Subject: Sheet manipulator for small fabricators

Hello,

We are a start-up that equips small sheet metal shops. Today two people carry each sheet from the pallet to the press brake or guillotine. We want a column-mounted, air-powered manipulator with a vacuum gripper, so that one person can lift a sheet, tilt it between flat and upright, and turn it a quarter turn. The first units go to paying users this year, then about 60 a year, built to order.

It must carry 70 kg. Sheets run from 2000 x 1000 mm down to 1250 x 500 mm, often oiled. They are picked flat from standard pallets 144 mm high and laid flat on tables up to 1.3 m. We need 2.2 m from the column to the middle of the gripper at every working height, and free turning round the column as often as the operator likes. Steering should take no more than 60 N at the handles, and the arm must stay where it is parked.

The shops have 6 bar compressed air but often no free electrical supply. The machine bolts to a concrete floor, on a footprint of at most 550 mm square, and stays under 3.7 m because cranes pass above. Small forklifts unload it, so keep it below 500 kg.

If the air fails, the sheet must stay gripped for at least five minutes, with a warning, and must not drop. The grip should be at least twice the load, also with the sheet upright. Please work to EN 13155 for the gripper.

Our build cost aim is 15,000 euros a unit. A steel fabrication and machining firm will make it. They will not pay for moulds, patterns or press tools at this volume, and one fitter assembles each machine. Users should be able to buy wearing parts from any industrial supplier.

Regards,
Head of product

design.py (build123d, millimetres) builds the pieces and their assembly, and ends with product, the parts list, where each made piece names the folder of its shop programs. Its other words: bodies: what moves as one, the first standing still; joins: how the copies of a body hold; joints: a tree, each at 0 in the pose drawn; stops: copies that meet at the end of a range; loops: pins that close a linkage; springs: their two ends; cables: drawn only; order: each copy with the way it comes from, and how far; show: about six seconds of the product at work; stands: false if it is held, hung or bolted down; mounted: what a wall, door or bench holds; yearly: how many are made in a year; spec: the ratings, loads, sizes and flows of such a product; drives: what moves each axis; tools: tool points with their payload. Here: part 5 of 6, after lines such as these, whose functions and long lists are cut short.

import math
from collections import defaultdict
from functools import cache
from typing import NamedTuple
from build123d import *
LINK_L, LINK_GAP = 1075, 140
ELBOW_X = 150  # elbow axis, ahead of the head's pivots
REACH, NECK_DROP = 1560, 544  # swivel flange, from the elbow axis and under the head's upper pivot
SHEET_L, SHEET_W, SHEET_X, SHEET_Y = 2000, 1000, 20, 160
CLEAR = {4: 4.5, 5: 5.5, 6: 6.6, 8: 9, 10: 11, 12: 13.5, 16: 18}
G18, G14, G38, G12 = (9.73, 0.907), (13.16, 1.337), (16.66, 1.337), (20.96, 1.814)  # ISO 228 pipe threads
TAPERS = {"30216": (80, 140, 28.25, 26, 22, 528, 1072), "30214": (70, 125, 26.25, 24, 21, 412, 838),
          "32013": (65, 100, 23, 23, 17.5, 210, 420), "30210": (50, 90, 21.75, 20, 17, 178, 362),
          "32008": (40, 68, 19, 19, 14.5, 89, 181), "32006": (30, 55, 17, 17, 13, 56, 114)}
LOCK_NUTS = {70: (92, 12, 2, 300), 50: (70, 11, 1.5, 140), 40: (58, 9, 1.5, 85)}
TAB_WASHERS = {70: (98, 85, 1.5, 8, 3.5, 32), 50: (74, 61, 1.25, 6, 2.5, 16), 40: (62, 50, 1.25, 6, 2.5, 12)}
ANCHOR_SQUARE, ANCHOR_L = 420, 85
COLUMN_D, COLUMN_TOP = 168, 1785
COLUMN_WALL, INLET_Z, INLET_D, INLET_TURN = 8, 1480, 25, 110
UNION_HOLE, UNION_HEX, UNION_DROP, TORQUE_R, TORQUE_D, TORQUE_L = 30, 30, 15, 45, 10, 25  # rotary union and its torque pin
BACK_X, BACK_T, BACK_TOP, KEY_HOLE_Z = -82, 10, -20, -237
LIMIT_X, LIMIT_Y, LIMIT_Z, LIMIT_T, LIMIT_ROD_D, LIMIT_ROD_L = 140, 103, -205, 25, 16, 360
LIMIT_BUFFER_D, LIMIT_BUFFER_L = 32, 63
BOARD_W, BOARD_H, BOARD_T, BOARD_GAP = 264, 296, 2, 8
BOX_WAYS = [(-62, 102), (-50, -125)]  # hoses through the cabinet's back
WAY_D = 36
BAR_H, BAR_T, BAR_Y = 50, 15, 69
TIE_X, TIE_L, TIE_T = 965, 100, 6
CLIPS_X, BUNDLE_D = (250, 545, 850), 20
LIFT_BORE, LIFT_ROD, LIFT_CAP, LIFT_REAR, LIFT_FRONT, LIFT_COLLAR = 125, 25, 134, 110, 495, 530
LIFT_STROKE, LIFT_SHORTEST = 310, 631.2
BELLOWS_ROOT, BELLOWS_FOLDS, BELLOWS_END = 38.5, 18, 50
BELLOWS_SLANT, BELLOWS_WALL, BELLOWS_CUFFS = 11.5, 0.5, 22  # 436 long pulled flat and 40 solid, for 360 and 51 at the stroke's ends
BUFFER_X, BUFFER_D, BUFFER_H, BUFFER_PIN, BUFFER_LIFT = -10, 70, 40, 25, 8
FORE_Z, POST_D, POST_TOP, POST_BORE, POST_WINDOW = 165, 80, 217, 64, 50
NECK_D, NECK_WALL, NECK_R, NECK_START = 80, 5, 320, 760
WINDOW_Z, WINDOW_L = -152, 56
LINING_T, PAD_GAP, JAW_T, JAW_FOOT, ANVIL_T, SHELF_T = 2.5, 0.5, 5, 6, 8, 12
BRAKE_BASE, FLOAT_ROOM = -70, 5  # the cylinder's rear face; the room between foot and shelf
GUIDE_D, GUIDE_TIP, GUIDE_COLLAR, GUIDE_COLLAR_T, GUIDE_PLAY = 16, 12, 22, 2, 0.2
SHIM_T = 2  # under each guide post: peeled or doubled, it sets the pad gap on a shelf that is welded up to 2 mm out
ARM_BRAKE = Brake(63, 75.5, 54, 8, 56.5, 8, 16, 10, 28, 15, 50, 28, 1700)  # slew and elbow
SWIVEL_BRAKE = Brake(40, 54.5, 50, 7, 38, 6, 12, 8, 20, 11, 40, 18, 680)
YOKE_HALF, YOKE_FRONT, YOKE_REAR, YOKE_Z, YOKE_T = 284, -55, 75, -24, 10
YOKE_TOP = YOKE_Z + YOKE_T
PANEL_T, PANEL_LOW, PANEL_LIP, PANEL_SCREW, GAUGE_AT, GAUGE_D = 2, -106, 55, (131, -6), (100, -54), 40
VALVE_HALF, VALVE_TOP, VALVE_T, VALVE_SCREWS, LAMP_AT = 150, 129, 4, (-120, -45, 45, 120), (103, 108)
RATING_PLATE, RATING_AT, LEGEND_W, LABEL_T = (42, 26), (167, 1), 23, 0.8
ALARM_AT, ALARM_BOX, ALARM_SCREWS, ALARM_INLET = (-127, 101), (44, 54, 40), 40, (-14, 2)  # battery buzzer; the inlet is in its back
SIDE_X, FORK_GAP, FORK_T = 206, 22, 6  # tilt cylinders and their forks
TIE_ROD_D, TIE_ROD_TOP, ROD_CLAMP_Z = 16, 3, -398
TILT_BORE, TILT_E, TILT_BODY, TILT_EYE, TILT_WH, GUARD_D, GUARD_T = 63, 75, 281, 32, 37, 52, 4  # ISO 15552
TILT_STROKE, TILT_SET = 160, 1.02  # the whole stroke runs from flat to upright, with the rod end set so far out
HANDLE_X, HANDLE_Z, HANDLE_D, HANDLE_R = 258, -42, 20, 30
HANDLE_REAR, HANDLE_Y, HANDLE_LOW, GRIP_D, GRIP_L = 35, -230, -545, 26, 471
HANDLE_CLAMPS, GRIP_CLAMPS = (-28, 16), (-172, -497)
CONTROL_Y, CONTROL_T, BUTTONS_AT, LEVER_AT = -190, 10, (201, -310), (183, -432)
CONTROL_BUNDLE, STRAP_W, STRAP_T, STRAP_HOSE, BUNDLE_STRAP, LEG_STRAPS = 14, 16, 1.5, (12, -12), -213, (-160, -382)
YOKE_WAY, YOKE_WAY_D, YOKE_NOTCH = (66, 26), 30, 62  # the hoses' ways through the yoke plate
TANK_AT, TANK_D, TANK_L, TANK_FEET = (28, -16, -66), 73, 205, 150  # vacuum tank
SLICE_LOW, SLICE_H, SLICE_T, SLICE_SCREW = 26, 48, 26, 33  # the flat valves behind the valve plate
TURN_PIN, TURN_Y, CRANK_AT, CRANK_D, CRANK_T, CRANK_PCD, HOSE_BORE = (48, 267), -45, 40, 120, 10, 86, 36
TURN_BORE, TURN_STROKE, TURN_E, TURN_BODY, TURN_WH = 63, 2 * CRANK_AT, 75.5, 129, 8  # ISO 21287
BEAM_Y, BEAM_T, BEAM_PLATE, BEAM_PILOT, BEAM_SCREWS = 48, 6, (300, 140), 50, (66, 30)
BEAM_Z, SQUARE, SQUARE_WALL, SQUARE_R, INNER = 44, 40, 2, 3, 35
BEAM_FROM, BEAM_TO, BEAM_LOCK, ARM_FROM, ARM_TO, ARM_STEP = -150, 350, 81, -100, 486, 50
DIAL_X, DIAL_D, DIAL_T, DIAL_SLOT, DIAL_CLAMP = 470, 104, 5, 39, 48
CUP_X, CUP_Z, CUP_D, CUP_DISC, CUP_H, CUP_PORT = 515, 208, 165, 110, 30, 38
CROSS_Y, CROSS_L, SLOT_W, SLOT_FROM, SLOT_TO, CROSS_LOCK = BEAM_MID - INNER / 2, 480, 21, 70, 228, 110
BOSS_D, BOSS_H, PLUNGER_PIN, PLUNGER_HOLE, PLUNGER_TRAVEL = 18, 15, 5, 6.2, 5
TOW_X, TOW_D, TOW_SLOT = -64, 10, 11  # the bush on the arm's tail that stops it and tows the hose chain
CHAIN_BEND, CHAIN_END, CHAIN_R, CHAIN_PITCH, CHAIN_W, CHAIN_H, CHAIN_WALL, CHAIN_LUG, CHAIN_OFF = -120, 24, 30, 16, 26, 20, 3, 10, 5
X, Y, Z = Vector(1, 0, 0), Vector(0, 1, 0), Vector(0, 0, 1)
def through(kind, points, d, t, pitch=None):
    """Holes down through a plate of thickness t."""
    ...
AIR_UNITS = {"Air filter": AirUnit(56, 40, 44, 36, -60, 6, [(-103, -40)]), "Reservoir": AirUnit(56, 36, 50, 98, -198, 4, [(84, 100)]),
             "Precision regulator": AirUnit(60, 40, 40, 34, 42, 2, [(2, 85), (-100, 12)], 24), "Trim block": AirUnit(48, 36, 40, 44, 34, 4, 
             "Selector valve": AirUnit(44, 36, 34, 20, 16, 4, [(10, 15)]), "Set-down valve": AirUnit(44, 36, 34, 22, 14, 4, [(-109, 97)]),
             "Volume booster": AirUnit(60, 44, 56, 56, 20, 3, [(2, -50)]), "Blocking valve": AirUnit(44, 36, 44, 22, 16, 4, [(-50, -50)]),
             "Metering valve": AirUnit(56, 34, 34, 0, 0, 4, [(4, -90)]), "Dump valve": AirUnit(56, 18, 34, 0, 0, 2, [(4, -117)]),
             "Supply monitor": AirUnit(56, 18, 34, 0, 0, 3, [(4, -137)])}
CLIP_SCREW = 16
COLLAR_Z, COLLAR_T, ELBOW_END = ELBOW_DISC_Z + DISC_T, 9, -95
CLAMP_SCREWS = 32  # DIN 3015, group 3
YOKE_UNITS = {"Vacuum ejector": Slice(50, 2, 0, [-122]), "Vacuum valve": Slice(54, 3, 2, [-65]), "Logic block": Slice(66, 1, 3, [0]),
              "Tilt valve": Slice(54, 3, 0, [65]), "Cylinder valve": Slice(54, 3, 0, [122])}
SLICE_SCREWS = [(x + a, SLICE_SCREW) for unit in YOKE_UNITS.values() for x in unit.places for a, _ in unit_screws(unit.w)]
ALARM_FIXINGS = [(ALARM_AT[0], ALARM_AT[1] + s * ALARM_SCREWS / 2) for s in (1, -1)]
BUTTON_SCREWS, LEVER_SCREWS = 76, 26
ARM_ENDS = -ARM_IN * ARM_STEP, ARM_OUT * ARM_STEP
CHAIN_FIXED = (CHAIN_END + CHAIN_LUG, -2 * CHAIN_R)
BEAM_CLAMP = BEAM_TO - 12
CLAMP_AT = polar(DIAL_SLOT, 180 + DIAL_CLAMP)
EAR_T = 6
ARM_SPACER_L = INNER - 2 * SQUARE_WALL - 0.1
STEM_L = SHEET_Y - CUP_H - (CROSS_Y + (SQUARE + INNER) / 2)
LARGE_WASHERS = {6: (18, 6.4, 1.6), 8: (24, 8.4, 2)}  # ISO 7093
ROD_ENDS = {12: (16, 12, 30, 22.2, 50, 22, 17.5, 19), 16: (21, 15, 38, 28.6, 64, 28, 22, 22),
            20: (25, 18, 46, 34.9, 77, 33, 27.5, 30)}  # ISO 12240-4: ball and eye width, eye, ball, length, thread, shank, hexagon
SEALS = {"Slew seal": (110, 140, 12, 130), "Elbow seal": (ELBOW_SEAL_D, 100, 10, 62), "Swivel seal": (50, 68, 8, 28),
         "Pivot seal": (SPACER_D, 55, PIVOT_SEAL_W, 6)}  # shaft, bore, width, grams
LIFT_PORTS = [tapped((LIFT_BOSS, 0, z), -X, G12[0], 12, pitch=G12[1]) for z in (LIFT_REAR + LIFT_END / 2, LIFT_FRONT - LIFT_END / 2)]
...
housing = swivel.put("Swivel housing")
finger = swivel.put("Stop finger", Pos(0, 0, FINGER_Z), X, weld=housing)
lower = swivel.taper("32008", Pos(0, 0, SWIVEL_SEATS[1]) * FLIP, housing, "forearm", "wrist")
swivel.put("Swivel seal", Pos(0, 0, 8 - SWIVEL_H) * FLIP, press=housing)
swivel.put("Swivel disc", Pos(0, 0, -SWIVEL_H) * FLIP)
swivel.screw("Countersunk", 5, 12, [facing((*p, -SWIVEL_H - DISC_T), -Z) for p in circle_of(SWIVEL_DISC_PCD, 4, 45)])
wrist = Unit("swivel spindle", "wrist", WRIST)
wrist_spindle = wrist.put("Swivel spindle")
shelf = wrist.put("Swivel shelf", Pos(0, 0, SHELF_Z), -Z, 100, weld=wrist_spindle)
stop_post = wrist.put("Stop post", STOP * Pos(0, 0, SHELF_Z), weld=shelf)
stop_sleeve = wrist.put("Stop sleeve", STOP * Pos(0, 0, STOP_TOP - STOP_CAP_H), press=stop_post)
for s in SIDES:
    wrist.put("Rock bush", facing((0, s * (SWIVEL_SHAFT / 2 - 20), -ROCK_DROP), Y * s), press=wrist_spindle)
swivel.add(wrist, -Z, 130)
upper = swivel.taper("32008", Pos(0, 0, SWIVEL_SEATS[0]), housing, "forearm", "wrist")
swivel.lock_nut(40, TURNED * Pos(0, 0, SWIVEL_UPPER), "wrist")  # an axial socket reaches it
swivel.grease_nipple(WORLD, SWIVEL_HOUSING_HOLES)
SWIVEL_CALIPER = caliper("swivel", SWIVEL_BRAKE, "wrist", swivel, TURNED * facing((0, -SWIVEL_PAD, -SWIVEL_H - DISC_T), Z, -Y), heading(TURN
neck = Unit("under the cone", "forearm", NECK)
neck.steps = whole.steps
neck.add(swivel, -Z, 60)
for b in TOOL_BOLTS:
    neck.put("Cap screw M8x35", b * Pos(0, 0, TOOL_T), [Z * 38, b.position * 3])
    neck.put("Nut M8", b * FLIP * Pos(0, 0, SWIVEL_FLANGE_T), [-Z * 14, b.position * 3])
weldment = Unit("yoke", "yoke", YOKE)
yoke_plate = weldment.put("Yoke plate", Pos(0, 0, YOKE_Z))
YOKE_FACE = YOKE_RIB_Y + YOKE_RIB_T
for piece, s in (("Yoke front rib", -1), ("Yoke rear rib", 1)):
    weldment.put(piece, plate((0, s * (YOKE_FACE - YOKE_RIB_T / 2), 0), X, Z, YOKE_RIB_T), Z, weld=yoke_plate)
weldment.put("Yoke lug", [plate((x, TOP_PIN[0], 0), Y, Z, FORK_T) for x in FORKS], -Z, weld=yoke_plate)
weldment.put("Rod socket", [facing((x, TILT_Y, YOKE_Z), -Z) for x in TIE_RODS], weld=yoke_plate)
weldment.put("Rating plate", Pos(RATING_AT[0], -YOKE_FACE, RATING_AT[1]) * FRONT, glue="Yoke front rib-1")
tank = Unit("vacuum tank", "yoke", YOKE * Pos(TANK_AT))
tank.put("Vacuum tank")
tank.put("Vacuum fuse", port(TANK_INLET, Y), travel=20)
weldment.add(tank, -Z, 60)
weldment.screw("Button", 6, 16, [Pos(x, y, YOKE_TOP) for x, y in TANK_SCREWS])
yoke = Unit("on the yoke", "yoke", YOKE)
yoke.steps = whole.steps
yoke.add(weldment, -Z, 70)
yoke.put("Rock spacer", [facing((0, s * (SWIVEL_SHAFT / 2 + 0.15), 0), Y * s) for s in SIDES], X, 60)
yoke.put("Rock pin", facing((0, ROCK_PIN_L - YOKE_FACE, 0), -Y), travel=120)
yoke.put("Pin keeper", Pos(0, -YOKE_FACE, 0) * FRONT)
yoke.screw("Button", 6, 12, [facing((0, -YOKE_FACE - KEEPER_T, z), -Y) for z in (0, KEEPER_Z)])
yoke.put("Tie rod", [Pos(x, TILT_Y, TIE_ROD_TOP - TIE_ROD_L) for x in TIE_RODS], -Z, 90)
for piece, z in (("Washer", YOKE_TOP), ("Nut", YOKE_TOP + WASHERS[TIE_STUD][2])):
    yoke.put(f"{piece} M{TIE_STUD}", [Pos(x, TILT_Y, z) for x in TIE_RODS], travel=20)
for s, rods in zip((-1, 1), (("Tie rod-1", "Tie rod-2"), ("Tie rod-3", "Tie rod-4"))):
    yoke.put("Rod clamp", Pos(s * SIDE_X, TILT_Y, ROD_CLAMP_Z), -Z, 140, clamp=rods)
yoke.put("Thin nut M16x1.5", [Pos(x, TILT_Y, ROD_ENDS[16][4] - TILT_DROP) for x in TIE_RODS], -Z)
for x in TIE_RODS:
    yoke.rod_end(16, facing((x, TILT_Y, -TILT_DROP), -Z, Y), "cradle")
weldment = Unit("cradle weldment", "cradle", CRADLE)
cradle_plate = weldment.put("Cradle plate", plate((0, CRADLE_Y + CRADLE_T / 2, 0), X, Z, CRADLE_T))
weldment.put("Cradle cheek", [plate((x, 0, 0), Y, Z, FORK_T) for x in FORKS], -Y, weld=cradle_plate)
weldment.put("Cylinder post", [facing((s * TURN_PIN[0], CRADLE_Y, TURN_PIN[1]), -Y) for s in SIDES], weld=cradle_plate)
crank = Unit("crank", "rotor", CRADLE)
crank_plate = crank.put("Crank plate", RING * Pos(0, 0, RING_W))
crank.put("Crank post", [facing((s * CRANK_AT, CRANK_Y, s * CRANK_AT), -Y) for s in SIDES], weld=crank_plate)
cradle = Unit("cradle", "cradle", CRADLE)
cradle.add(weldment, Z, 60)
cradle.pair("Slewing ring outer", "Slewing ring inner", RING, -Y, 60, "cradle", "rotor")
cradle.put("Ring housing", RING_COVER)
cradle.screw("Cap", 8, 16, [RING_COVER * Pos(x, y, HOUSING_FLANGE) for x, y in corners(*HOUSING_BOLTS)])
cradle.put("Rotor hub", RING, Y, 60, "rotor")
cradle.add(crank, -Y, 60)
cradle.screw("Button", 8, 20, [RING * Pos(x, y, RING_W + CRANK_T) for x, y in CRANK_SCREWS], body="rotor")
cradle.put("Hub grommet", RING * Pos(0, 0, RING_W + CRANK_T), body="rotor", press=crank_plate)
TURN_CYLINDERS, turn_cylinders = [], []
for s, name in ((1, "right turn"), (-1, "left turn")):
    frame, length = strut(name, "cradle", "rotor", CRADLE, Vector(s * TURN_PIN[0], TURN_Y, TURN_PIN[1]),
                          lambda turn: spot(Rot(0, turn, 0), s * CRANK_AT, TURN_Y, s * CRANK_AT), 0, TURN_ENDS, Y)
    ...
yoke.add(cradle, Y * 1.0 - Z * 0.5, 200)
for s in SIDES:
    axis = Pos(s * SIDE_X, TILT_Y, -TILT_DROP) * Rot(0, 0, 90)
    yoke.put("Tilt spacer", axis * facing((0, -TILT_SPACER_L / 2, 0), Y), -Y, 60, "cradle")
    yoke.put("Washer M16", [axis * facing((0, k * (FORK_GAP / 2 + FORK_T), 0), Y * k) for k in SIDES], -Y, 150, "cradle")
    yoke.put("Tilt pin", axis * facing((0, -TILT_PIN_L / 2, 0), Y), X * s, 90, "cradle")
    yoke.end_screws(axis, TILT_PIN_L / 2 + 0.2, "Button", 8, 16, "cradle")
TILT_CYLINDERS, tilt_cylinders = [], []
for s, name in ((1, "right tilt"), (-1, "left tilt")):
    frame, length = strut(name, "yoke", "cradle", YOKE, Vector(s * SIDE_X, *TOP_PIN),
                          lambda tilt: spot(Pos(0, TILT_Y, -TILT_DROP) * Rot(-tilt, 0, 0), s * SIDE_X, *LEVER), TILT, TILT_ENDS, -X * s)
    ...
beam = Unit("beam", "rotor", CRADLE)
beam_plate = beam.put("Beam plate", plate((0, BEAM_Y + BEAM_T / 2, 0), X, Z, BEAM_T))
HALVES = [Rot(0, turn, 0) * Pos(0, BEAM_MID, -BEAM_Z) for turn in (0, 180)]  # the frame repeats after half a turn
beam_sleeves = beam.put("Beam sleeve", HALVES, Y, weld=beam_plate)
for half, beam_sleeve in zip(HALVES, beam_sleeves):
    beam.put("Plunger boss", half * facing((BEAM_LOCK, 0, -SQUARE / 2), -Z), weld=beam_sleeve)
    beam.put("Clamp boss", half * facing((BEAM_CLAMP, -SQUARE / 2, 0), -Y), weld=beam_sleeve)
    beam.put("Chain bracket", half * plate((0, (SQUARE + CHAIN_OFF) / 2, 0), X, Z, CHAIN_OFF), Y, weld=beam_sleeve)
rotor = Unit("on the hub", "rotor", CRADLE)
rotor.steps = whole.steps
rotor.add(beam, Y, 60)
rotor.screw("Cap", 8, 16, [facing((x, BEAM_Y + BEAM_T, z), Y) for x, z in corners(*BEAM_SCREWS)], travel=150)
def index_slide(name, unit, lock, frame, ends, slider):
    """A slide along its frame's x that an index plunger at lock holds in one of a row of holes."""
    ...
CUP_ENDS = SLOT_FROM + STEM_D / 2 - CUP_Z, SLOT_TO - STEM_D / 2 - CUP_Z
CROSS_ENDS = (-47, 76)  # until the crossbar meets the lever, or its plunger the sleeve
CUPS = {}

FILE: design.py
for side, half in zip(("right", "left"), HALVES):
    at = CRADLE * half
    out = heading(half, X)
    cross, reach = Unit(f"{side} crossbar", f"{side} crossbar", at), Unit(f"{side} beam arm", f"{side} beam arm", at)
    DIAL = plate((DIAL_X, -(INNER + DIAL_T) / 2, 0), X, Z, DIAL_T)
    BAR = facing((CUP_X, (SQUARE - INNER) / 2, 0), X, Z) * Pos(BEAM_Z, 0, 0)
    angle_plate = cross.put("Angle plate", DIAL)
    bar = cross.put("Crossbar", BAR, Y, weld=angle_plate)
    ends = [BAR * Rot(0, turn, 0) for turn in (0, 180)]
    for end in ends:
        cross.put("Plunger boss", end * facing((CROSS_LOCK, 0, -SQUARE / 2), -Z), weld=bar)
    for end in ends:
        name = f"cup {len(CUPS) + 1}"
        slider = cross.put("Cup slider", end, heading(end, X), 160, name)
        index_slide(name, cross, end * facing((CROSS_LOCK, 0, -SQUARE / 2 - BOSS_H), -Z), end, CUP_ENDS, slider)
        centre = spot(half * end, CUP_Z, 0, 0)
        CUP = CRADLE * facing((centre.X, SHEET_Y, centre.Z), -Y, X)
        cup = Unit(name, name, CUP)
        cup.pair("Cup disc", "Cup lip", WORLD, Z, 60)
        cup.put("Cup stem", Pos(0, 0, CUP_H), travel=20)
        valve = Pos(CUP_PORT, 0, CUP_BACK) * Rot(0, 0, 180 * (centre.Z > 0))
        cup.pair("Cup valve", "Cup valve handle", valve, Z, 20)
        cross.add(cup, Y, 100)
        cup.steps = cross.steps
        cup.put("Nut M10", Pos(0, 0, CUP_H + STEM_L + INNER), travel=30)
        CUPS[name] = side, at, CUP * valve
    beam_arm = reach.put("Beam arm")
    ear = reach.put("Clamp ear", plate((DIAL_X, (EAR_T - INNER) / 2, 0), X, Z, EAR_T), -Z, weld=beam_arm)
    reach.put("Clamp boss", facing((TOW_X, INNER / 2 - SQUARE_WALL, 0), -Y), -X, 50, weld=beam_arm)
    reach.put("Arm spacer", facing((DIAL_X, -ARM_SPACER_L / 2, 0), Y), X, 40)
    reach.add(cross, X, 130)
    reach.screw("Button", 10, 50, [DIAL * Pos(0, 0, DIAL_T)])
    reach.put("Nut M10", facing((DIAL_X, INNER / 2, 0), Y), travel=20)
    reach.screw("Button", 8, 25, [DIAL * Pos(*CLAMP_AT, DIAL_T)], "Washer")
    reach.put("Clamping lever", DIAL * Pos(*CLAMP_AT, -EAR_T) * Rot(0, 0, 240) * FLIP, travel=20)
    rotor.add(reach, out, BEAM_TO - ARM_FROM + 20)
    index_slide(reach.body, rotor, half * facing((BEAM_LOCK, 0, -SQUARE / 2 - BOSS_H), -Z), half, ARM_ENDS, beam_arm)
    rotor.put("Tow bush", half * facing((TOW_X, INNER / 2, 0), Y), body=reach.body)
    CHAIN = half * Pos(0, SQUARE / 2 + CHAIN_OFF, 0) * FRONT
    rotor.pair("Hose chain", "Hose chain end", CHAIN, Y, 60, None, reach.body)
    rotor.screw("Button", 6, 8, [CHAIN * facing((*CHAIN_FIXED, -CHAIN_WALL), -Z)])
    rotor.screw("Button", 6, 20, [CHAIN * facing((TOW_X, 0, -CHAIN_WALL), -Z)], body=reach.body)
    rotor.screw("Button", 6, 12, [half * facing((BEAM_CLAMP, -INNER / 2 - 12, 0), -Y)])  # takes up the arm's play
    joint(cross.body, "hinge", reach.body, cross.body, at * DIAL, Z, CROSS_ENDS, holds_by=[angle_plate, ear])

# ======== Handles and controls ========

STRAPS = {}  # on each side: the one that holds the controls' bundle, then those of the hose to the hub
for s, side in zip(SIDES, ("right", "left")):
    handle = Unit(f"{side} handle", "yoke", YOKE)
    tube = handle.put("Handle", facing((s * HANDLE_X, HANDLE_REAR, HANDLE_Z), X, -Y))
    control_bar = handle.put("Control bar", plate((0, CONTROL_Y + CONTROL_T / 2, 0), X * s, Z, CONTROL_T), Y, 240, weld=tube)
    grip = handle.put("Foam grip", Pos(s * HANDLE_X, HANDLE_Y, HANDLE_LOW), -Z, GRIP_L + 10, glue=tube)
    for piece, (x, z), screws in (("Button box", BUTTONS_AT, BUTTON_SCREWS), ("Lever valve", LEVER_AT, LEVER_SCREWS)):
        at = Pos(s * x, CONTROL_Y, z) * FRONT
        if piece == "Button box":
            parts = [handle.place("Push button", at * Pos(0, y, BUTTON_BOX[2])) for y in BUTTON_Z]
        else:
            parts = [handle.place("Valve lever", at * facing((0, LEVER_BOX[1] / 2 + 4, LEVER_BOX[2] / 2), Y, X * s))]
        handle.step([handle.place(piece, at), *parts], -Y, 60)
        handle.screw("Button", 5, 20, [at * facing((0, k * screws / 2, -CONTROL_T), -Z) for k in SIDES])
    for z in GRIP_CLAMPS if side == "left" else ():
        at = Pos(s * HANDLE_X, HANDLE_Y, z) * FRONT
        handle.put("Grip clamp base", at * Rot(0, 180, 0), travel=20, clamp=grip)
        handle.put("Grip clamp cover", at, clamp=grip)
        handle.screw("Button", 6, 30, [at * Pos(k * GRIP_CLAMP[2] / 2, 0, GRIP_CLAMP[1]) for k in SIDES])
    saddles = [Pos(s * HANDLE_X, y, HANDLE_Z) for y in HANDLE_CLAMPS]
    handle.put("Handle clamp", saddles, clamp=tube)
    handle.put("Handle clamp cap", [at * FLIP for at in saddles], clamp=tube)
    yoke.add(handle, X * s, 150)
    yoke.screw("Button", 6, 45, [at * Pos(k * CLAMP_SCREWS / 2, 0, YOKE_TOP - HANDLE_Z) for at in saddles for k in SIDES])
    STRAPS[s] = [Pos(s * (BUTTONS_AT[0] + LEVER_AT[0]) / 2, CONTROL_Y + CONTROL_T / 2, z) * Rot(0, 90 - 90 * s, turn)
                 for z, turn in ((BUNDLE_STRAP, 0), *((z, 180) for z in LEG_STRAPS))]
    yoke.steps.append({"put": [yoke.place("Hose strap", at, tie=control_bar) for at in STRAPS[s]], "in_place": "tied"})

valves = Unit("valve plate", "yoke", YOKE)
valves.put("Valve plate", Pos(0, YOKE_FACE + VALVE_T, 0) * FRONT)
BEHIND = facing((0, YOKE_FACE + VALVE_T, 0), Y, -X)
YOKE_AIR = {}  # the frames of each valve's ports
for name, size in YOKE_UNITS.items():
    places = [Pos(x, YOKE_FACE + VALVE_T, 0) * FRONT for x in size.places]
    valves.put(name, places, Y)
    YOKE_AIR[name] = [YOKE * at * mouth for at in places for mouth in slice_ports(size)]
valves.screw("Button", 5, SLICE_T + VALVE_T, [BEHIND * Pos(-x, z, SLICE_T) for x, z in SLICE_SCREWS])
LAMP = facing((LAMP_AT[0], YOKE_FACE - LABEL_T, LAMP_AT[1]), -Y, X)
valves.put("Legend plate", LAMP * Pos(0, 0, -LABEL_T))
valves.pair("Indicator body", "Indicator lens", LAMP, -Y, 30)
ALARM = facing((ALARM_AT[0], YOKE_FACE, ALARM_AT[1]), -Y, X)
valves.put("Alarm box", ALARM)
valves.screw("Button", 6, 12, [BEHIND * Pos(-x, z) for x, z in ALARM_FIXINGS])
yoke.add(valves, Y, 60)
yoke.screw("Button", 6, 12, [BEHIND * Pos(x, 2) for x in VALVE_SCREWS])

PANEL = Pos(0, -YOKE_FACE - PANEL_T, 0) * FRONT
panel = Unit("gauge panel", "yoke", YOKE * PANEL)
panel.put("Gauge panel")
GAUGE = Pos(-GAUGE_AT[0], GAUGE_AT[1])
gauge = panel.place("Gauge case", GAUGE)
dial = panel.place("Gauge dial", GAUGE, glue=gauge)
panel.step([gauge, dial, panel.place("Gauge pointer", GAUGE * Pos(0, 0, 1.3) * Rot(0, 0, 50), press=dial),
            panel.place("Gauge window", GAUGE * Pos(0, 0, 3.5), press=gauge)], Z, 50)
panel.put("Gauge nut", GAUGE * FLIP * Pos(0, 0, PANEL_T), travel=40)
yoke.add(panel, -Y, 80)
yoke.screw("Button", 6, 10, [PANEL * Pos(s * PANEL_SCREW[0], PANEL_SCREW[1]) for s in SIDES])

sheet = rotor.put("Steel sheet", Pos(SHEET_X, SHEET_Y, 0) * FRONT, Y)
PLUG = facing((411, 271, 9.5), (-64, 2, 0))
whole.put("Supply plug", PLUG, Z)


# ======== Air lines ========
# Supply: shop air at 6 bar through the blue hose, the column, the rotary union and the slew spindle to the filter. That feeds the lift,
#   and through a non-return valve the reservoir. Its priority valve cuts off ejector, whistle, tilt and turn under 5 bar, and keeps the
#   rest for logic, brakes and DOWN. Only the alarm is electric, on its own battery.
# Lift: 1 bar is 492 N at the cups. Floating, the booster holds its pilot's pressure on the upper cylinder's rod side and the lower one's
#   piston side, and the operator moves the load by hand; the throttles for inflow and exhaust keep it under 0.55 m/s. The pilot is the
#   first regulator, set to the empty gripper (3.3 bar), or with a sheet the trim block's volume.
# UP and DOWN meter air, and so set speed and not force, 0.4 m/s at most with any sheet. Either one shuts the blocking valve, and the
#   metering valve fills the cylinders from the second regulator (4.9 bar, the overload limit) or vents them, to 2.7 bar at the least.
#   Let go, it traps the air, and the arm stops within 70 mm at the pressure that carries this sheet. The trim volume follows that
#   pressure, and after 3 s the trim block opens the blocking valve again, in balance. Gripping alone lifts nothing.
# Holding: BRAKE, a failed supply, or GRIP under 60% vacuum shuts the blocking valve and the stop valves on the two idle chambers, so that
#   both faces of each piston stand on trapped air. DOWN opens the stop valves, and lowers the sheet on the reservoir's air alone.
# Faults: the supply monitor senses ahead of the non-return valve; under 5 bar its signal sets the brakes and holds the lift. Under 15%
#   vacuum the empty signal resets the trim volume through the selector and opens the dump valve to 3.3 bar, so that a lost rated sheet
#   lets the arm rise about 0.25 m at 0.7 m/s. A hose-break valve sits in each working port of the lift, and a piloted check in each port
#   of the tilt. The bleed valve lowers the arm and empties the cylinders.
# Gripper: the black bundle carries both supplies, the vacuum reserve's line and the signals. The ejector runs only under 75% vacuum. The
#   vacuum valve joins the cups to the tank, or shuts the tank and blows them off. The main arm's tube adds 6.9 l to the 1.2 l of tank and
#   cups, behind a flow fuse: at a leak of 0.15 l/min an upright rated sheet keeps twice its grip for 11 minutes from the whistle on.
#   Two 5/3 valves work tilt and turn, each into the cushions of its cylinders.
# Controls: the right box has UP and DOWN, the left one GRIP and BRAKE, which goes on and off at each press; the levers pilot tilt and turn.
#   The logic block senses the vacuum at the cups: over 70% it shows green and frees UP, and under 60% it whistles while GRIP is set.
#   The battery alarm sounds while the cups are over 10% and either under 60% or, by the supply monitor's signal, without supply.
#   GRIP and DOWN held together release, but only once the set-down valve has found the cylinders under 2.9 bar for a second. A sheet in
#   the air sinks and keeps them over 3.05; and the piston sensor cuts that signal over the last 2 mm before the lower cylinder bottoms.
HOSES = []
BLACK_TUBE = "black rubber"


def along(body, frame, *points):
    """Points of a hose on a body: (x, y, z), or (x, y, z, way) where it must run one way."""
    return [(body, spot(frame, *p[:3]), heading(frame, p[3]) if len(p) > 3 else None) for p in points]


def leaves(body, mouth, clear=14):
    """Out of the port whose frame is mouth."""
    return along(body, mouth, (0, 0, -6, Z), (0, 0, clear, Z))


def enters(body, mouth, clear=14):
    return along(body, mouth, (0, 0, clear, -Z), (0, 0, -6, -Z))


def outlet(frame, sizes):
    """The mouth of the angle fitting that sits at frame."""
    return frame * facing((sizes[4], 0, sizes[3]), X)


def hose(d, *legs, finish=BLACK_TUBE):
    points = [p for leg in legs for p in leg]
    way_to = lambda a, b: (b[1] - a[1]).normalized()
    ways = [p[2] or sum(way_to(a, b) for a, b in zip(points[max(k - 1, 0):k + 1], points[max(k - 1, 0) + 1:k + 2])) for k, p in enumerate(points)]
    HOSES.append({"d": d, "finish": finish, "through": [[p[0], listed(p[1]), listed(way.normalized())] for p, way in zip(points, ways)]})


def jumper(d, body, start, end, rise=0):
    """An arch between two ports that face the same way."""
    up, across = heading(start, Z), end.position - start.position
    across -= up * across.dot(up)
    top = max(start.position.dot(up), end.position.dot(up)) + 2 + (rise or min(across.length / 2, 6 * d))
    middle = (start.position + end.position) / 2
    hose(d, leaves(body, start, 2), [(body, middle + up * (top - middle.dot(up)), across)], enters(body, end, 2))


hose(12, leaves("base", PLUG * Pos(0, 0, 58)),
     along("base", WORLD, (290, 268, 6), (205, 275, 6), (145, 350, 6), (132, 535, 6), (190, 645, 6), (258, 570, 6), (250, 420, 9), (205, 360, 19),
           (165, 420, 19), (225, 625, 19), (310, 610, 9), (330, 483, 6), (285, 350, 19), (170, 325, 35), (105, 330, 100), (150, 330, 172),
           (172, 330, 232), (110, 330, 278), (5, 325, 315), (-60, 280, 500), (-66, 190, 1100), (-60, 165, INLET_Z - 70)),
     along("base", INLET, (0, 0, 25, -Z), (0, 0, -COLUMN_D / 2 + 45, -Z)),
     enters("base", Pos(0, 0, COLUMN_TOP) * UNION * Pos(0, 0, -UNION_L) * FLIP, 50), finish="#2d55c8 plastic")
FILTER, RESERVOIR, REGULATORS, TRIM, SELECTOR, SET_DOWN, BOOSTER, BLOCKER, METER, DUMP, MONITOR = AIR.values()
(UPPER_U, UPPER_V), (LOWER_U, LOWER_V) = BOX_WAYS
INSIDE = {name: BOX * at * FLIP * Pos(0, 0, 6) for name, at in OUTLETS.items()}
hose(12, leaves("mast", outlet(MAST * RISER, ELBOWS["G1/2"]), 2), along("mast", MAST, (10, 79, -382), (-6, 71, -321)),
     along("mast", BOX, (LOWER_U - 7, LOWER_V, -BACK_T - 6, Z), (LOWER_U - 7, LOWER_V, 65, Z), (-89, -87, 115)), enters("mast", FILTER[3], 2))
for d, start, end, *rise in ((12, FILTER[5], BOOSTER[2], 58), (8, FILTER[2], RESERVOIR[2], 74), (6, FILTER[1], REGULATORS[0]), (8, FILTER[0], REGULATORS[2]),
                             (4, FILTER[4], MONITOR[0], 30), (8, REGULATORS[3], METER[0]), (8, METER[2], BLOCKER[3], 30), (8, DUMP[0], BLOCKER[3]),
                             (4, BLOCKER[3], TRIM[0]), (4, TRIM[2], BLOCKER[2]), (4, TRIM[3], SELECTOR[3]), (4, REGULATORS[1], SELECTOR[1]),
                             (4, SELECTOR[2], BOOSTER[1]), (4, BLOCKER[3], SET_DOWN[2], 40), (4, RESERVOIR[0], SET_DOWN[1], 36), (4, SELECTOR[0], DUMP[1], 60)):
    jumper(d, "mast", start, end, *rise)
SIGNALS = BOX * Pos(UPPER_U, UPPER_V, 60)
for mouth, rise in ((TRIM[1], 24), (SELECTOR[0], 24), (SET_DOWN[3], 24), (METER[1], 54), (METER[3], 62), (MONITOR[1], 70)):  # float, empty, set down, UP, DOWN, supply failed
    jumper(4, "mast", SIGNALS, mouth, rise)
hose(4, leaves("mast", RESERVOIR[3], 44), along("mast", BOX, (84, 40, 134), (40, -105, 116)), enters("mast", MONITOR[2], 20))
hose(8, leaves("mast", RESERVOIR[1], 20), along("mast", BOX, (60, 116, 128), (4, 110, 126, -X)))
hose(6, along("mast", BOX, (84, 118, 36, Y)), enters("mast", INSIDE["safety"], 6))
hose(12, leaves("mast", BOOSTER[0], 2), along("mast", BOX, (-12, -70, 109)), along("mast", INSIDE["exhaust"], (0, 0, 8, -Z), (0, 0, 0, -Z)))
hose(6, leaves("mast", BLOCKER[3], 2), along("mast", BOX, (-70, -100, 96)), enters("mast", INSIDE["bleed"], 6))
hose(6, along("mast", BOX, (-103, -120, 33.5, -Y)), enters("mast", INSIDE["drain"], 6))
hose(12, leaves("mast", BLOCKER[0], 2), along("mast", BOX, (-80, 5, 112, Y), (-96, 70, 100)), enters("mast", INSIDE["upper cylinder"], 2))
hose(12, leaves("mast", outlet(BOX * OUTLETS["upper cylinder"], ELBOWS["G1/2"]), 2), along("mast", MAST, (-31, 70, 50), (-56, 66, 190), (-24, 40, 300)),
     along("upper lift barrel", LIFT_CYLINDERS[0] * COUPLING, (0, 0, -30, Z)),
     enters("upper lift barrel", outlet(LIFT_CYLINDERS[0] * lift_port(1), HOSE_BREAK)))
hose(12, leaves("mast", BLOCKER[1], 2), along("mast", BOX, (-41, -86, 104, -Y), (LOWER_U + 7, LOWER_V, 64, -Z), (LOWER_U + 7, LOWER_V, -BACK_T - 6, -Z)),
     along("lower lift barrel", LIFT_CYLINDERS[1], (72, -64, 29), (84, -70, 75, Z)),
     enters("lower lift barrel", outlet(LIFT_CYLINDERS[1] * lift_port(-1), HOSE_BREAK), 2))
UPPER_STOP, LOWER_STOP = (frame * idle_port(side) * STOP_PILOT for side, frame in zip(SIDES, LIFT_CYLINDERS))
hose(4, along("mast", BOX, (UPPER_U, UPPER_V, -BACK_T - 4, -Z)), along("mast", MAST, (-54, 30, -86), (-54, -45, -82), (-54, -68, -20), (-56, -66, 190), (-24, -56, 290)),
     along("upper lift barrel", LIFT_CYLINDERS[0], (85, 52, 85)), enters("upper lift barrel", UPPER_STOP, 4))
hose(4, leaves("mast", SIGNALS, 4), along("mast", BOX, (-70, 20, 128), (LOWER_U, LOWER_V - 10.5, 70, -Z), (LOWER_U, LOWER_V - 10.5, -BACK_T - 6, -Z)),
     along("lower lift barrel", LIFT_CYLINDERS[1], (56, -45, -12), (30, -70, 50), (20, -72, 120, Z), (20, -70, 260, Z), (50, -70, 380), (80, -52, 455)),
     enters("lower lift barrel", LOWER_STOP, 4))
hose(4, leaves("mast", SET_DOWN[0], 20), along("mast", BOX, (-104, 0, 124), (LOWER_U, LOWER_V + 10.5, 70, -Z), (LOWER_U, LOWER_V + 10.5, -BACK_T - 6, -Z)),
     along("lower lift barrel", LIFT_CYLINDERS[1], (46, -45, -6), (38, -70, 50), (40, -72, 120, Z), (72, -73, 172), (96, -62, 165)),
     enters("lower lift barrel", LIFT_CYLINDERS[1] * SENSOR * SENSOR_MOUTH, 4))

BUNDLE_Y, BUNDLE_Z, BUNDLE_BEND = BAR_Y + BAR_T / 2, BAR_H / 2 + CLIP_H, 3 * BUNDLE_D
VACUUM_JOIN, BUNDLE_RISE = (60, 4, -132), ELBOW_END + 15
BUNDLE_END = YOKE * facing((*YOKE_WAY, YOKE_Z - 8), -Z)
hose(BUNDLE_D, along("mast", RESERVOIR[0], (0, 0, 0, Z)), along("mast", BOX, (4, 110, 126), (UPPER_U, UPPER_V, 60, -Z), (UPPER_U, UPPER_V, -BACK_T - 4, -Z)),
     along("mast", MAST, (0, 69, -LINK_GAP / 2)), along("link", LINK, (138, BUNDLE_Y - 1, BUNDLE_Z + 3), *((x - CLIP_SCREW, BUNDLE_Y, BUNDLE_Z, X) for x in CLIPS_X), (900, 84, 46)),
     along("head", HEAD, (-16, 50, -62), VACUUM_JOIN, (ELBOW_X - BUNDLE_BEND, 0, BUNDLE_RISE - BUNDLE_BEND, X), (ELBOW_X, 0, BUNDLE_RISE, Z)),
     along("forearm", FORE, (0, 0, FORE_Z - BUNDLE_BEND, Z), (BUNDLE_BEND, 0, FORE_Z, X), (REACH - NECK_R, 0, FORE_Z, X),
           (REACH - NECK_R * (1 - math.sqrt(0.5)), 0, FORE_Z - NECK_R * (1 - math.sqrt(0.5)), X - Z), (REACH, 0, FORE_Z - NECK_R, -Z), (REACH, 0, -NECK_DROP, -Z)),
     along("wrist", WRIST, (0, 0, WINDOW_Z + 38, -Z), (18, 0, WINDOW_Z - 5, X - Z), (60, 12, WINDOW_Z - 59)), along("yoke", BUNDLE_END, (0, 0, -20, Z), (0, 0, 0, Z)))
hose(6, leaves("arm", outlet(ARM * ARM_ENDS_AT[1], ELBOWS["G1/8"])), along("head", HEAD, (54, 62, -24), (48, 50, -80), VACUUM_JOIN))


def to_brake(name, brake, frame):
    mouth = outlet(frame * Pos(0, 0, BRAKE_BASE) * port(brake_holes(brake)[-1], Z), ELBOWS["G1/8"])
    return along(f"{name} caliper", frame, (brake.e / 2 + 36, 0, -18, -X)) + enters(f"{name} caliper", mouth, 1)


hose(6, along("mast", BOX, (UPPER_U, UPPER_V, 60, Z), (-66, 66, 88), (-74, -70, 84)), enters("mast", INSIDE["slew brake"], 10))
hose(6, leaves("mast", outlet(BOX * OUTLETS["slew brake"], ELBOWS["G1/4"])), along("mast", SLEW_CALIPER, (76, 60, -108), (108, 20, -54)), to_brake("slew", ARM_BRAKE, SLEW_CALIPER))
hose(6, along("link", LINK, (CLIPS_X[-1], BUNDLE_Y - BUNDLE_D / 2 - 3, BUNDLE_Z, X), (TIE_X - 35, 20, 22), (TIE_X, 0, -BAR_H / 2, -Z), (1030, -35, -72)),
     along("head", HEAD, (30, -105, -195), (100, -195, -30), (140, -228, 52)), to_brake("elbow", ARM_BRAKE, ELBOW_CALIPER))
hose(6, along("wrist", WRIST, (14, -5, WINDOW_Z + 16, X - Z), (52, -36, -150), (58, -110, -146), (28, -146, -136)), to_brake("swivel", SWIVEL_BRAKE, SWIVEL_CALIPER))

EJECTOR, VACUUM_VALVE, LOGIC, TILT_VALVE, TURN_VALVE = YOKE_AIR.values()  # the last two: supply with the pilots, and the two outlets
TANK = [YOKE * Pos(TANK_AT) * mouth for mouth in TANK_PORTS]


def from_valve(mouth):
    """From a port under a valve, down through the notch in the yoke plate."""
    return leaves("yoke", mouth, SLICE_LOW - PORT_H - YOKE_Z)


def in_strap(strap, up):
    """The point of a hose that runs down through this strap, so far above the strap's middle."""
    return *(spot(strap, *STRAP_HOSE, 0) + Z * up), -Z


for d, mouth, low in ((6, EJECTOR[0], -96), (6, TILT_VALVE[0], -60), (6, TURN_VALVE[0], -64), (10, LOGIC[0], -74)):
    x = spot(YOKE.inverse(), *mouth.position).X
    hose(d, from_valve(mouth), along("yoke", YOKE, ((x + YOKE_WAY[0]) / 2, 56, low)), along("yoke", BUNDLE_END, (0, 0, 0, -Z)))
for mouth, end in zip((EJECTOR[1], VACUUM_VALVE[2]), TANK):
    hose(8, from_valve(mouth), enters("yoke", end, 2))
hose(6, leaves("yoke", outlet(YOKE * Pos(TANK_AT) * port(TANK_INLET, Y), VACUUM_FUSE), 6), along("yoke", YOKE, (120, 34, -50), (84, 30, -52)), along("yoke", BUNDLE_END, (0, 0, 0, -Z)))
for d, start, end in ((4, VACUUM_VALVE[3], LOGIC[2]), (4, VACUUM_VALVE[4], LOGIC[1])):  # the cups' vacuum, and the grip and blow-off pilots
    jumper(d, "yoke", start, end)
hose(4, leaves("yoke", LOGIC[3], 2), enters("yoke", YOKE * LAMP * LAMP_PORT, 45))
# The alarm's tubes: the cups' vacuum from behind the valve plate, and the supply monitor's signal from the bundle.
hose(4, leaves("yoke", VACUUM_VALVE[3], 2), along("yoke", YOKE, (-112, 80, 110)), enters("yoke", YOKE * ALARM * ALARM_VACUUM, 8))
hose(4, along("yoke", BUNDLE_END, (0, 0, -20, -Z)), along("yoke", YOKE, (52, 42, 28), (10, 48, 58), (-45, 45, 80)), enters("yoke", YOKE * ALARM * ALARM_SIGNAL))
hose(6, from_valve(TURN_VALVE[2]), along("yoke", YOKE, (146, 36, -66, -Y)))
hose(6, from_valve(VACUUM_VALVE[1]), along("yoke", YOKE, (-90, 36, -54)), enters("yoke", YOKE * PANEL * GAUGE * Pos(0, 0, -34) * FLIP))
for s, frame, name in zip(SIDES, TILT_CYLINDERS, ("right tilt barrel", "left tilt barrel")):
    checks = [frame * port(p, way) for p, way in zip(TILT_PORTS, (-X * s, -Z))]
    top, low = (outlet(at, TILT_CHECK) for at in checks)
    inside = SIDE_X - TILT_E / 2 - 14
    hose(8, from_valve(TILT_VALVE[1]), along("yoke", YOKE, (s * (inside - 45), 66, -84)), enters(name, top, 6))
    hose(8, from_valve(TILT_VALVE[2]), along("yoke", YOKE, (s * (inside - 45), 62, -74), (s * (inside - 2), 28, -122), (s * inside, -8, -195)), enters(name, low))
    # Each check is piloted from the other one's feed.
    hose(4, along("yoke", YOKE, (s * inside, -8, -195), (s * (inside - 14), 16, -130)), enters(name, checks[0] * CHECK_PILOT, 4))
    hose(4, along("yoke", YOKE, (s * (inside - 45), 66, -84), (s * (inside - 18), 32, -135), (s * (inside - 14), -12, -215)), enters(name, checks[1] * CHECK_PILOT))

    x, z = s * BUTTONS_AT[0], BUTTONS_AT[1]
    front = CONTROL_Y - BUTTON_BOX[2] / 2
    hose(CONTROL_BUNDLE, along("yoke", BUNDLE_END, (0, 0, 0, Z)),
         along("yoke", YOKE, (s * 25 + 64, 29, -77), (s * 136, 12, -87), (s * 172, -60, -51), (s * 190, -115, -52), (s * 220, -170, -68), (s * 216, front, -115),
               in_strap(STRAPS[s][0], 12), in_strap(STRAPS[s][0], z + BUTTON_BOX[1] / 2 - BUNDLE_STRAP)))
    hose(6, along("yoke", YOKE, (x, front, z - BUTTON_BOX[1] / 2, -Z), (x + s * 18, front + 14, z - 82), (x + s * 30, front + 8, LEVER_AT[1] + 6),
                  (s * (LEVER_AT[0] + LEVER_BOX[0] / 2 + 8), front, LEVER_AT[1] - 10, -X * s)))

# Vacuum comes down the left leg and the turn cylinders' twin tube down the right; both loop to the hub.
for s, mouth, end in ((-1, VACUUM_VALVE[0], [(-22, -52, -8), (-6, 0, 0, Y), (0, BEAM_Y + BEAM_T + 6, 0, Y)]), (1, TURN_VALVE[1], [(24, -82, -30), (0, -80, 20)])):
    hose(12, from_valve(mouth),
         along("yoke", YOKE, (s * 135, 30, -82), (s * 156, -58, -68), (s * 172, -132, -74), in_strap(STRAPS[s][1], 8), (s * 177, -170, -300),
               in_strap(STRAPS[s][2], -8), (s * 176, -166, -440), (s * 164, -146, -525)),
         along("cradle", CRADLE, (s * 95, -100, -72), *end))
for s, frame, name in zip(SIDES, TURN_CYLINDERS, ("right turn barrel", "left turn barrel")):
    for p, rise in zip(TURN_PORTS, (170, 75)):
        hose(6, along("cradle", CRADLE, (0, -80, 20, Z), (-s * 12, -104, rise)), enters(name, outlet(frame * port(p, X * s), ELBOWS["G1/8"]), 4))

# Each half's hose runs through its chain and along the arm to the crossbar's pivot; from there a slack bow goes to each cup.
CHAIN_Y = (SQUARE + CHAIN_W) / 2 + CHAIN_OFF
for side, half in zip(("right", "left"), HALVES):
    hose(10, along("rotor", CRADLE, (0, BEAM_Y + BEAM_T + 6, 0, Y)),
         along("rotor", CRADLE * half, (22, 44, 40), (70, 66, 16), (98, 62, -28), (CHAIN_END + 30, CHAIN_Y + 2, -2 * CHAIN_R, -X), (CHAIN_BEND, CHAIN_Y, -2 * CHAIN_R, -X),
               (CHAIN_BEND - CHAIN_R, CHAIN_Y, -CHAIN_R, Z), (CHAIN_BEND, CHAIN_Y, 0, X)),
         along(f"{side} beam arm", CRADLE * half, (DIAL_X, CHAIN_Y, 0, X)))
for name, (side, at, valve) in CUPS.items():
    x, _, z = spot(at.inverse(), *valve.position)
    up = math.copysign(1, z)
    hose(8, along(f"{side} crossbar", at, (DIAL_X, CHAIN_Y, 0, Z * up), ((DIAL_X + x) / 2, CHAIN_Y + 8, z / 2 - up * 20)), enters(name, valve * facing((0, 20, 31), Y)))

# ======== Pieces ========

S355, SHEET_STEEL, STAINLESS = "structural steel S355", "steel DC01", "stainless steel 304"
ORANGE, DARK, GREY, ZINC, BRIGHT, BLACK = "#f2571c paint", "#252b31 paint", "#c9ccd0 paint", "zinc steel", "steel", "black plastic"
MADE = {
    (S355, DARK): ["Base plate", "Column", "Column hatch", "Gusset", "Corner gusset", "Column flange"],
    (S355, ORANGE): ["Slew housing", "Housing flange", "Mast foot", "Mast side", "Mast rib", "Mast back", "Slew shelf", "Jack block", "Limit bracket",
                     "Arm tube", "Arm cap", "Pivot hub", "Upper lug", "Lower lug", "Limit stud", "Link bar", "Link tie",
                     "Head cheek", "Head web", "Head rib", "Elbow housing", "Elbow shelf", "Elbow spindle", "Forearm sleeve", "Gooseneck", "Splice saddle", "Tail plate", "Neck cone",
                     "Swivel spindle", "Swivel shelf", "Stop post", "Yoke plate", "Yoke front rib", "Yoke rear rib", "Yoke lug", "Rod socket", "Valve plate",
                     "Cradle plate", "Cradle cheek", "Cylinder post", "Ring housing", "Crank plate", "Crank post"],
    (S355, ZINC): ["Slew disc", "Slew cover", "Level plate", "Limit swivel", "Mast spacer", "Head spacer", "Pivot washer", "Lug washer", "Lug spacer", "Elbow disc",
                   "Buffer post", "Swivel housing", "Stop finger", "Swivel disc", "Caliper foot", "Caliper side", "Caliper anvil", "Pad carrier",
                   "Swivel caliper foot", "Swivel caliper side", "Swivel caliper anvil", "Swivel pad carrier", "Stop bridge",
                   "Rock spacer", "Pin keeper", "Tilt spacer", "Guard disc", "Rotor hub"],
    (S355, BRIGHT): ["Pivot sleeve", "Hub liner", "Elbow liner"],
    ("spring steel", BRIGHT): ["Caliper spring"],
    ("alloy steel 42CrMo4", ZINC): ["Guide post", "Tie rod"],
    ("alloy steel 42CrMo4", BRIGHT): ["Slew spindle", "Mast pin", "Head pin", "Trunnion shaft", "Lift pin", "Rock pin", "Tilt pin", "Fork pin"],
    (SHEET_STEEL, GREY): ["Cabinet shell", "Cabinet end", "Cabinet floor", "Door catch", "Cabinet door"],
    (SHEET_STEEL, ZINC): ["Mounting plate", "Elbow cover", "Cover floor"],
    (SHEET_STEEL, "#3b4249 paint"): ["Gauge panel"],
    (STAINLESS, "stainless steel"): ["Limit rod", "Handle", "Control bar", "Beam plate", "Beam sleeve", "Beam arm", "Clamp ear", "Angle plate", "Crossbar",
                                     "Plunger boss", "Clamp boss", "Arm spacer", "Cup stem", "Stop sleeve", "Tow bush", "Chain bracket"],
    ("aluminium 6061-T6", "aluminium"): ["Cup slider"]}
STANDARDS = {"Cap screw": "ISO4762", "Button screw": "ISO7380", "Countersunk screw": "ISO10642", "Set screw": "ISO4026", "Hex screw": "ISO4017",
             "Nut": "ISO4032", "Thin nut": "ISO4035", "Washer": "ISO7089"}


def bought(name, material, finish, grams, threads=(), **more):
    return {"bought": name, "material": material, "finish": finish, "grams": grams, **({"threads": list(threads)} if threads else {}), **more}


def female(bores):
    return [{"male": False, "d": b.d, "pitch": b.pitch, "from": list(b.at), "to": listed(Vector(b.at) + Vector(b.along) * b.depth)} for b in bores]


def thread(male, d, pitch, start, end):
    return [{"male": male, "d": d, "pitch": pitch, "from": [0, 0, start], "to": [0, 0, end]}]


def parts_of(name, parts):
    """The pieces of one bought unit."""
    return {piece: bought(name, *about) for piece, about in parts.items()}


RACE, ALU, NBR = ("bearing steel 100Cr6", "ground steel"), ("aluminium", "anodised aluminium"), ("rubber NBR", "black rubber")
PLATED, ROD, NICKEL, PA = ("mild steel", ZINC), ("chromed steel C45", "chrome"), ("brass", "nickel"), ("PA6", BLACK)

UNIT_NAMES = {"Air filter": ("air filter G3/8, 5 micron, with drain and distributor block", 320),
              "Reservoir": ("air reservoir 1.3 l, 16 bar, on a manifold with non-return valve and a 5 bar priority valve", 1600),
              "Precision regulator": ("precision pressure regulator G1/4, 0.1 to 8 bar, 800 l/min, with gauge", 300),
              "Trim block": ("pneumatic on-delay timer, 3 s, with a throttled 2/2 valve and a 0.05 l volume on its sub-base", 280),
              "Selector valve": ("air-piloted 3/2 valve G1/8", 130), "Set-down valve": ("pressure sequence valve 3/2, set to 2.9 bar falling, with 1 s delay", 150),
              "Metering valve": ("air-piloted 3/3 valve G1/4, closed centre, with a throttle each way and a 2.7 bar back-pressure valve on its exhaust", 240),
              "Dump valve": ("air-piloted 2/2 valve G3/8, normally shut, with a 3.3 bar relief valve on its exhaust, 1000 l/min", 130),
              "Supply monitor": ("pressure sequence valve 3/2, normally open, set to 5 bar", 110),
              "Volume booster": ("precision volume booster 1:1, G1/2, 2000 l/min in and out", 700),
              "Blocking valve": ("piloted blocking valve G1/2, normally shut, with an inflow throttle of 600 l/min, flanged to the booster", 260),
              "Vacuum ejector": ("compact air-saving vacuum ejector with check valve, 85% vacuum", 130),
              "Vacuum valve": ("air-piloted 3/2 vacuum valve G1/4 with filter and blow-off", 130),
              "Tilt valve": ("air-piloted 5/3 valve G1/8, exhausted centre", 110),
              "Cylinder valve": ("air-piloted 5/3 valve G1/8 with piloted checks and flow controls", 140),
              "Logic block": ("air logic block: grip memory, brake toggle, AND, OR and NOT elements, three vacuum-operated valves and whistle", 240)}
BOUGHT = {
    **{name: {"bought": f"{STANDARDS[name.rpartition(' ')[0]]} {name.split()[-1]}", "finish": ZINC} for name in PLACES if name.rpartition(" ")[0] in STANDARDS},
    **{f"Large washer M{d}": bought(f"large or penny washer ISO7093 M{d}, {outside} x {t}, zinc steel", *PLATED, round(0.0054 * outside ** 2 * t, 1))
       for d, (outside, _, t) in LARGE_WASHERS.items()},
    "Anchor stud": {"bought": f"ROD M16x{ANCHOR_L}", "finish": ZINC},
    "Hinge clip": {"bought": "DIN6799 4"},
    "Grease nipple": bought("grease nipple M6, DIN 71412 A, straight", "zinc steel", ZINC, 3.1, thread(True, 6, 1, -5.5, 0)),
    "Grease shield": bought("metal sealing ring 30210 AV, 0.3 thick", *PLATED, 11),
    **{f"{ring} ring {size}": bought(f"taper roller bearing {size}, {t[0]} x {t[1]} x {t[2]}", *RACE, grams)
       for size, t in TAPERS.items() for ring, grams in zip(("Outer", "Inner"), t[5:])},
    "Outer ring 6204": {"bought": "BEARING 6204"}, "Inner ring 6204": {"bought": "BEARING 6204"},
    **parts_of("crossed roller bearing 110 x 160 x 20, sealed, 54 kN", {"Slewing ring outer": ("bearing steel 100Cr6", "blackened steel", 820),
                                                                        "Slewing ring inner": ("bearing steel 100Cr6", "blackened steel", 740)}),
    **{f"Lock nut M{d}": bought(f"bearing lock nut DIN 981 M{d} x {pitch}", *PLATED, grams, thread(False, d, pitch, 0, height))
       for d, (_, height, pitch, grams) in LOCK_NUTS.items()},
    **{f"Tab washer {d}": bought(f"tab washer DIN 5406 MB{d // 5}", "mild steel", BRIGHT, size[-1]) for d, size in TAB_WASHERS.items()},
    **{name: bought("rotary shaft seal {} x {} x {}, type A, nbr".format(*size), *NBR, grams) for name, (*size, grams) in SEALS.items()},
    "Rock bush": bought("wrapped bush 16 x 18 x 20, PTFE lined", "steel-backed PTFE", "bronze", 8),
    **{piece: entry for d, pitch, grams in ((12, 1.25, 115), (16, 1.5, 210), (20, 1.5, 390)) for piece, entry in parts_of(
        f"female rod end M{d} x {pitch}, right-hand, bore {d}",
        {f"Rod end M{d}": (*PLATED, 0.75 * grams, thread(False, d, pitch, -ROD_ENDS[d][4], ROD_ENDS[d][5] - ROD_ENDS[d][4])),
         f"Rod end ball {d}": ("bearing steel", "chrome", 0.25 * grams)}).items()},
    **parts_of(f"low-friction tie-rod air cylinder {LIFT_BORE} x {LIFT_STROKE} with rear eye and magnetic piston, cushioned at both ends, breakaway 0.05 bar, 7360 N at 6 bar",
               {"Lift cylinder barrel": (*ALU, 7800, female(LIFT_PORTS + LIFT_SET)), "Lift cylinder rod": (*ROD, 3400, thread(True, 20, 1.5, LIFT_SHOULDER, LIFT_SHOULDER + 40))}),
    **parts_of(f"ISO air cylinder {TILT_BORE} x {TILT_STROKE} with rear eye, cushioned at both ends, 1870 N at 6 bar",
               {"Tilt cylinder barrel": (*ALU, 2150, female(TILT_PORTS)), "Tilt cylinder rod": (*ROD, 820, thread(True, 16, 1.5, TILT_SHOULDER, TILT_SHOULDER + 32))}),
    **parts_of(f"compact air cylinder {TURN_BORE} x {TURN_STROKE} with rear eye, self-adjusting air cushions of 4.8 J at both ends, 1870 N at 6 bar",
               {"Turn cylinder barrel": (*ALU, 1150, female(TURN_PORTS)), "Turn cylinder rod": (*ROD, 340, thread(True, 12, 1.25, TURN_SHOULDER, TURN_SHOULDER + 22))}),
    **{piece: entry for word, brake, grams in (("Brake", ARM_BRAKE, (600, 190)), ("Swivel brake", SWIVEL_BRAKE, (280, 80))) for piece, entry in {
        **parts_of(f"compact air cylinder {brake.bore} x 5, spring return, {0.15 * math.pi * brake.bore ** 2:.0f} N at 6 bar",
                   {f"{word} cylinder barrel": (*ALU, grams[0], female(brake_holes(brake))), f"{word} cylinder rod": (*ROD, grams[1], female(brake_rod_holes(brake)))}),
        f"{word} lining": bought(f"friction pad {brake.pad} x {LINING_T}", "phenolic laminate", "#4a4038 plastic", round(0.0038 * brake.pad ** 2, 1))}.items()},
    **{f"{name} bellows": bought(f"rod bellows of nitrile-coated fabric, {BELLOWS_WALL} wall, {BELLOWS_FOLDS} folds, 40 to 400 long, with clips", *NBR, 60, flexible=True) for name in ("Upper", "Lower")},
    **{f"Push-in elbow {size}": bought(f"nickel-plated swivel elbow {size}, push-in for {e[1]} mm tube", *NICKEL, 1.5 * e[2], thread(True, *e[0], 0, -6)) for size, e in ELBOWS.items()},
    "Hose-break valve": bought("angled hose-break valve G1/2, push-in for 12 mm tube, shuts at 600 l/min outward", *NICKEL, 95, thread(True, *G12, 0, -6)),
    "Stop valve": bought("air-piloted stop valve G1/2, normally shut, with throttled silencer", "aluminium", "#55595e paint", 90, thread(True, *G12, 0, -6)),
    "Tilt check valve": bought("piloted check valve G3/8 with flow control, push-in for 8 mm tube", *NICKEL, 75, thread(True, *G38, 0, -6)),
    "Piston sensor": bought("pneumatic proximity switch 3/2, normally open, with clip for a 10 mm tie rod", *PA, 20),
    "Exhaust throttle": bought("silencer with exhaust throttle G1/2", "bronze", "brass", 50, thread(True, *G12, 0, -6)),
    **{name: bought("needle drain valve G1/4", "brass", "brass", 45, thread(True, *G14, 0, -6)) for name in ("Bleed valve", "Drain cock")},
    "Safety valve": bought("safety valve G1/4, 8 bar", "brass", "brass", 45, thread(True, *G14, 0, -6)),
    **{name: bought(f"hex lock nut {size}, {flats} across flats, 4 high", *NICKEL, grams, thread(False, *pipe, 0, 4)) for pipe, (name, size, flats, grams) in BULKHEAD_NUTS.items()},
    "Supply plug": bought("quick-coupling plug DN 7.8 for 12 mm hose", "brass", "brass", 45),
    **parts_of("rotary union G1/2, one passage, 10 bar, with torque fork", {"Union stator": (*ALU, 190), "Union rotor": ("stainless steel", "stainless steel", 150, thread(True, *G12, UNION_NECK, UNION_NECK + 12))}),
    "Torque sleeve": bought(f"spacer sleeve {TORQUE_D} x 6.4 x {TORQUE_L}", *PLATED, 9),
    **{name: bought(UNIT_NAMES[name][0], *ALU, UNIT_NAMES[name][1], female(unit_holes(unit.w))) for name, unit in AIR_UNITS.items()},
    **{name: bought(UNIT_NAMES[name][0], *ALU, UNIT_NAMES[name][1]) for name in YOKE_UNITS},
    "Vacuum tank": bought("vacuum tank 0.75 l with two tapped feet", *ALU, 480, female([*TANK_HOLES, TANK_INLET])),
    "Vacuum fuse": bought("angled vacuum flow fuse G1/8, push-in for 6 mm tube", *NICKEL, 25, thread(True, *G18, 0, -6)),
    "Blanking plug": bought("blanking plug G1/8 with sealing ring", *NICKEL, 7, thread(True, *G18, 0, -6)),
    "Peel shim": bought(f"laminated shim washer {GUIDE_COLLAR} x {CLEAR[10]} x {SHIM_T}, peels in layers of 0.05", "stainless steel", "stainless steel", 4.5),
    "Rating plate": bought("self-adhesive aluminium rating plate {} x {}".format(*RATING_PLATE), *ALU, 2.4),
    "Legend plate": bought(f"aluminium legend plate for a 12 mm indicator, {LEGEND_W} wide", *ALU, 1.3),
    "Alarm box": bought("battery buzzer 9 V, 20 mA, with vacuum contacts at 10% and 60%, a pressure contact and a test button", *PA, 170, female(ALARM_HOLES)),
    "Board spacer": bought(f"spacer sleeve 12 x 6.4 x {BOARD_GAP}", *PLATED, 5),
    "Hinge pin half": bought("weld-on drop hinge 10 x 50, lower half with grooved pin", "mild steel S235", GREY, 22.4),
    "Hinge eye half": bought("weld-on drop hinge 10 x 50, upper half, bored through", "mild steel S235", GREY, 10.7),
    **parts_of("quarter-turn wing latch, 19 mm barrel", {"Latch barrel": ("zinc", BLACK, 30, thread(True, 19, 1, 0, -16)), "Latch wing": ("zinc", BLACK, 30, female(LATCH_HOLES))}),
    "Latch nut": bought("hex lock nut M19x1, 22 across flats, 3 high", *PLATED, 3, thread(False, 19, 1, 0, 3)),
    "Latch tongue": bought("cam for quarter-turn latch, 24 long", *PLATED, 9),
    "Rubber buffer": bought(f"polyurethane buffer ring {BUFFER_D} x {BUFFER_PIN} x {BUFFER_H}, 80 Shore A", "polyurethane rubber", "#d9d6cc rubber", 160),
    "Limit buffer": bought(f"polyurethane spring {LIMIT_BUFFER_D} x {LIMIT_ROD_D} x {LIMIT_BUFFER_L}, 90 Shore A", "polyurethane rubber", "black rubber", 24),
    "Post plug": bought(f"round tube plug for a {POST_BORE} mm bore", "HDPE", "#f2571c plastic", 20),
    "Cabinet grommet": bought(f"long rubber grommet for a {WAY_D} mm hole", *NBR, 12),
    **{f"{name} grommet": bought(f"rubber grommet for a {hole} mm hole", *NBR, grams) for name, hole, grams in (("Inlet", INLET_D, 5), ("Tie", INLET_D, 5), ("Hub", HOSE_BORE, 8))},
    "Hose clip": bought(f"saddle clip for a {BUNDLE_D} mm hose, M5", *PA, 5),
    "Handle clamp": bought(f"pipe clamp half DIN 3015, {HANDLE_D} mm", *ALU, 42),
    "Handle clamp cap": bought(f"pipe clamp half DIN 3015, {HANDLE_D} mm, tapped M6", *ALU, 42, female(through("tap", [(s * CLAMP_SCREWS / 2, 0) for s in SIDES], 6, HANDLE_CLAMP[1]))),
    "Grip clamp cover": bought(f"pipe clamp half, {GRIP_D} mm, plain", *ALU, 45),
    "Grip clamp base": bought(f"pipe clamp half, {GRIP_D} mm, tapped M6", *ALU, 45, female(through("tap", [(s * GRIP_CLAMP[2] / 2, 0) for s in SIDES], 6, GRIP_CLAMP[1]))),
    "Rod clamp": bought(f"twin rod clamp {TIE_ROD_D} mm", *PA, 22),
    "Foam grip": bought(f"foam grip {HANDLE_D} x {GRIP_D} x {GRIP_L}", "foam", "#2c2e33 rubber", 30),
    **parts_of("pneumatic two-button station, 3/2 valves", {"Button box": ("aluminium", ORANGE, 190, female(BUTTON_BOX_HOLES)), "Push button": (*PA, 3)}),
    **parts_of("pneumatic lever valve 5/3, spring centred", {"Lever valve": (*ALU, 110, female(LEVER_BOX_HOLES)), "Valve lever": ("stainless steel", "stainless steel", 40)}),
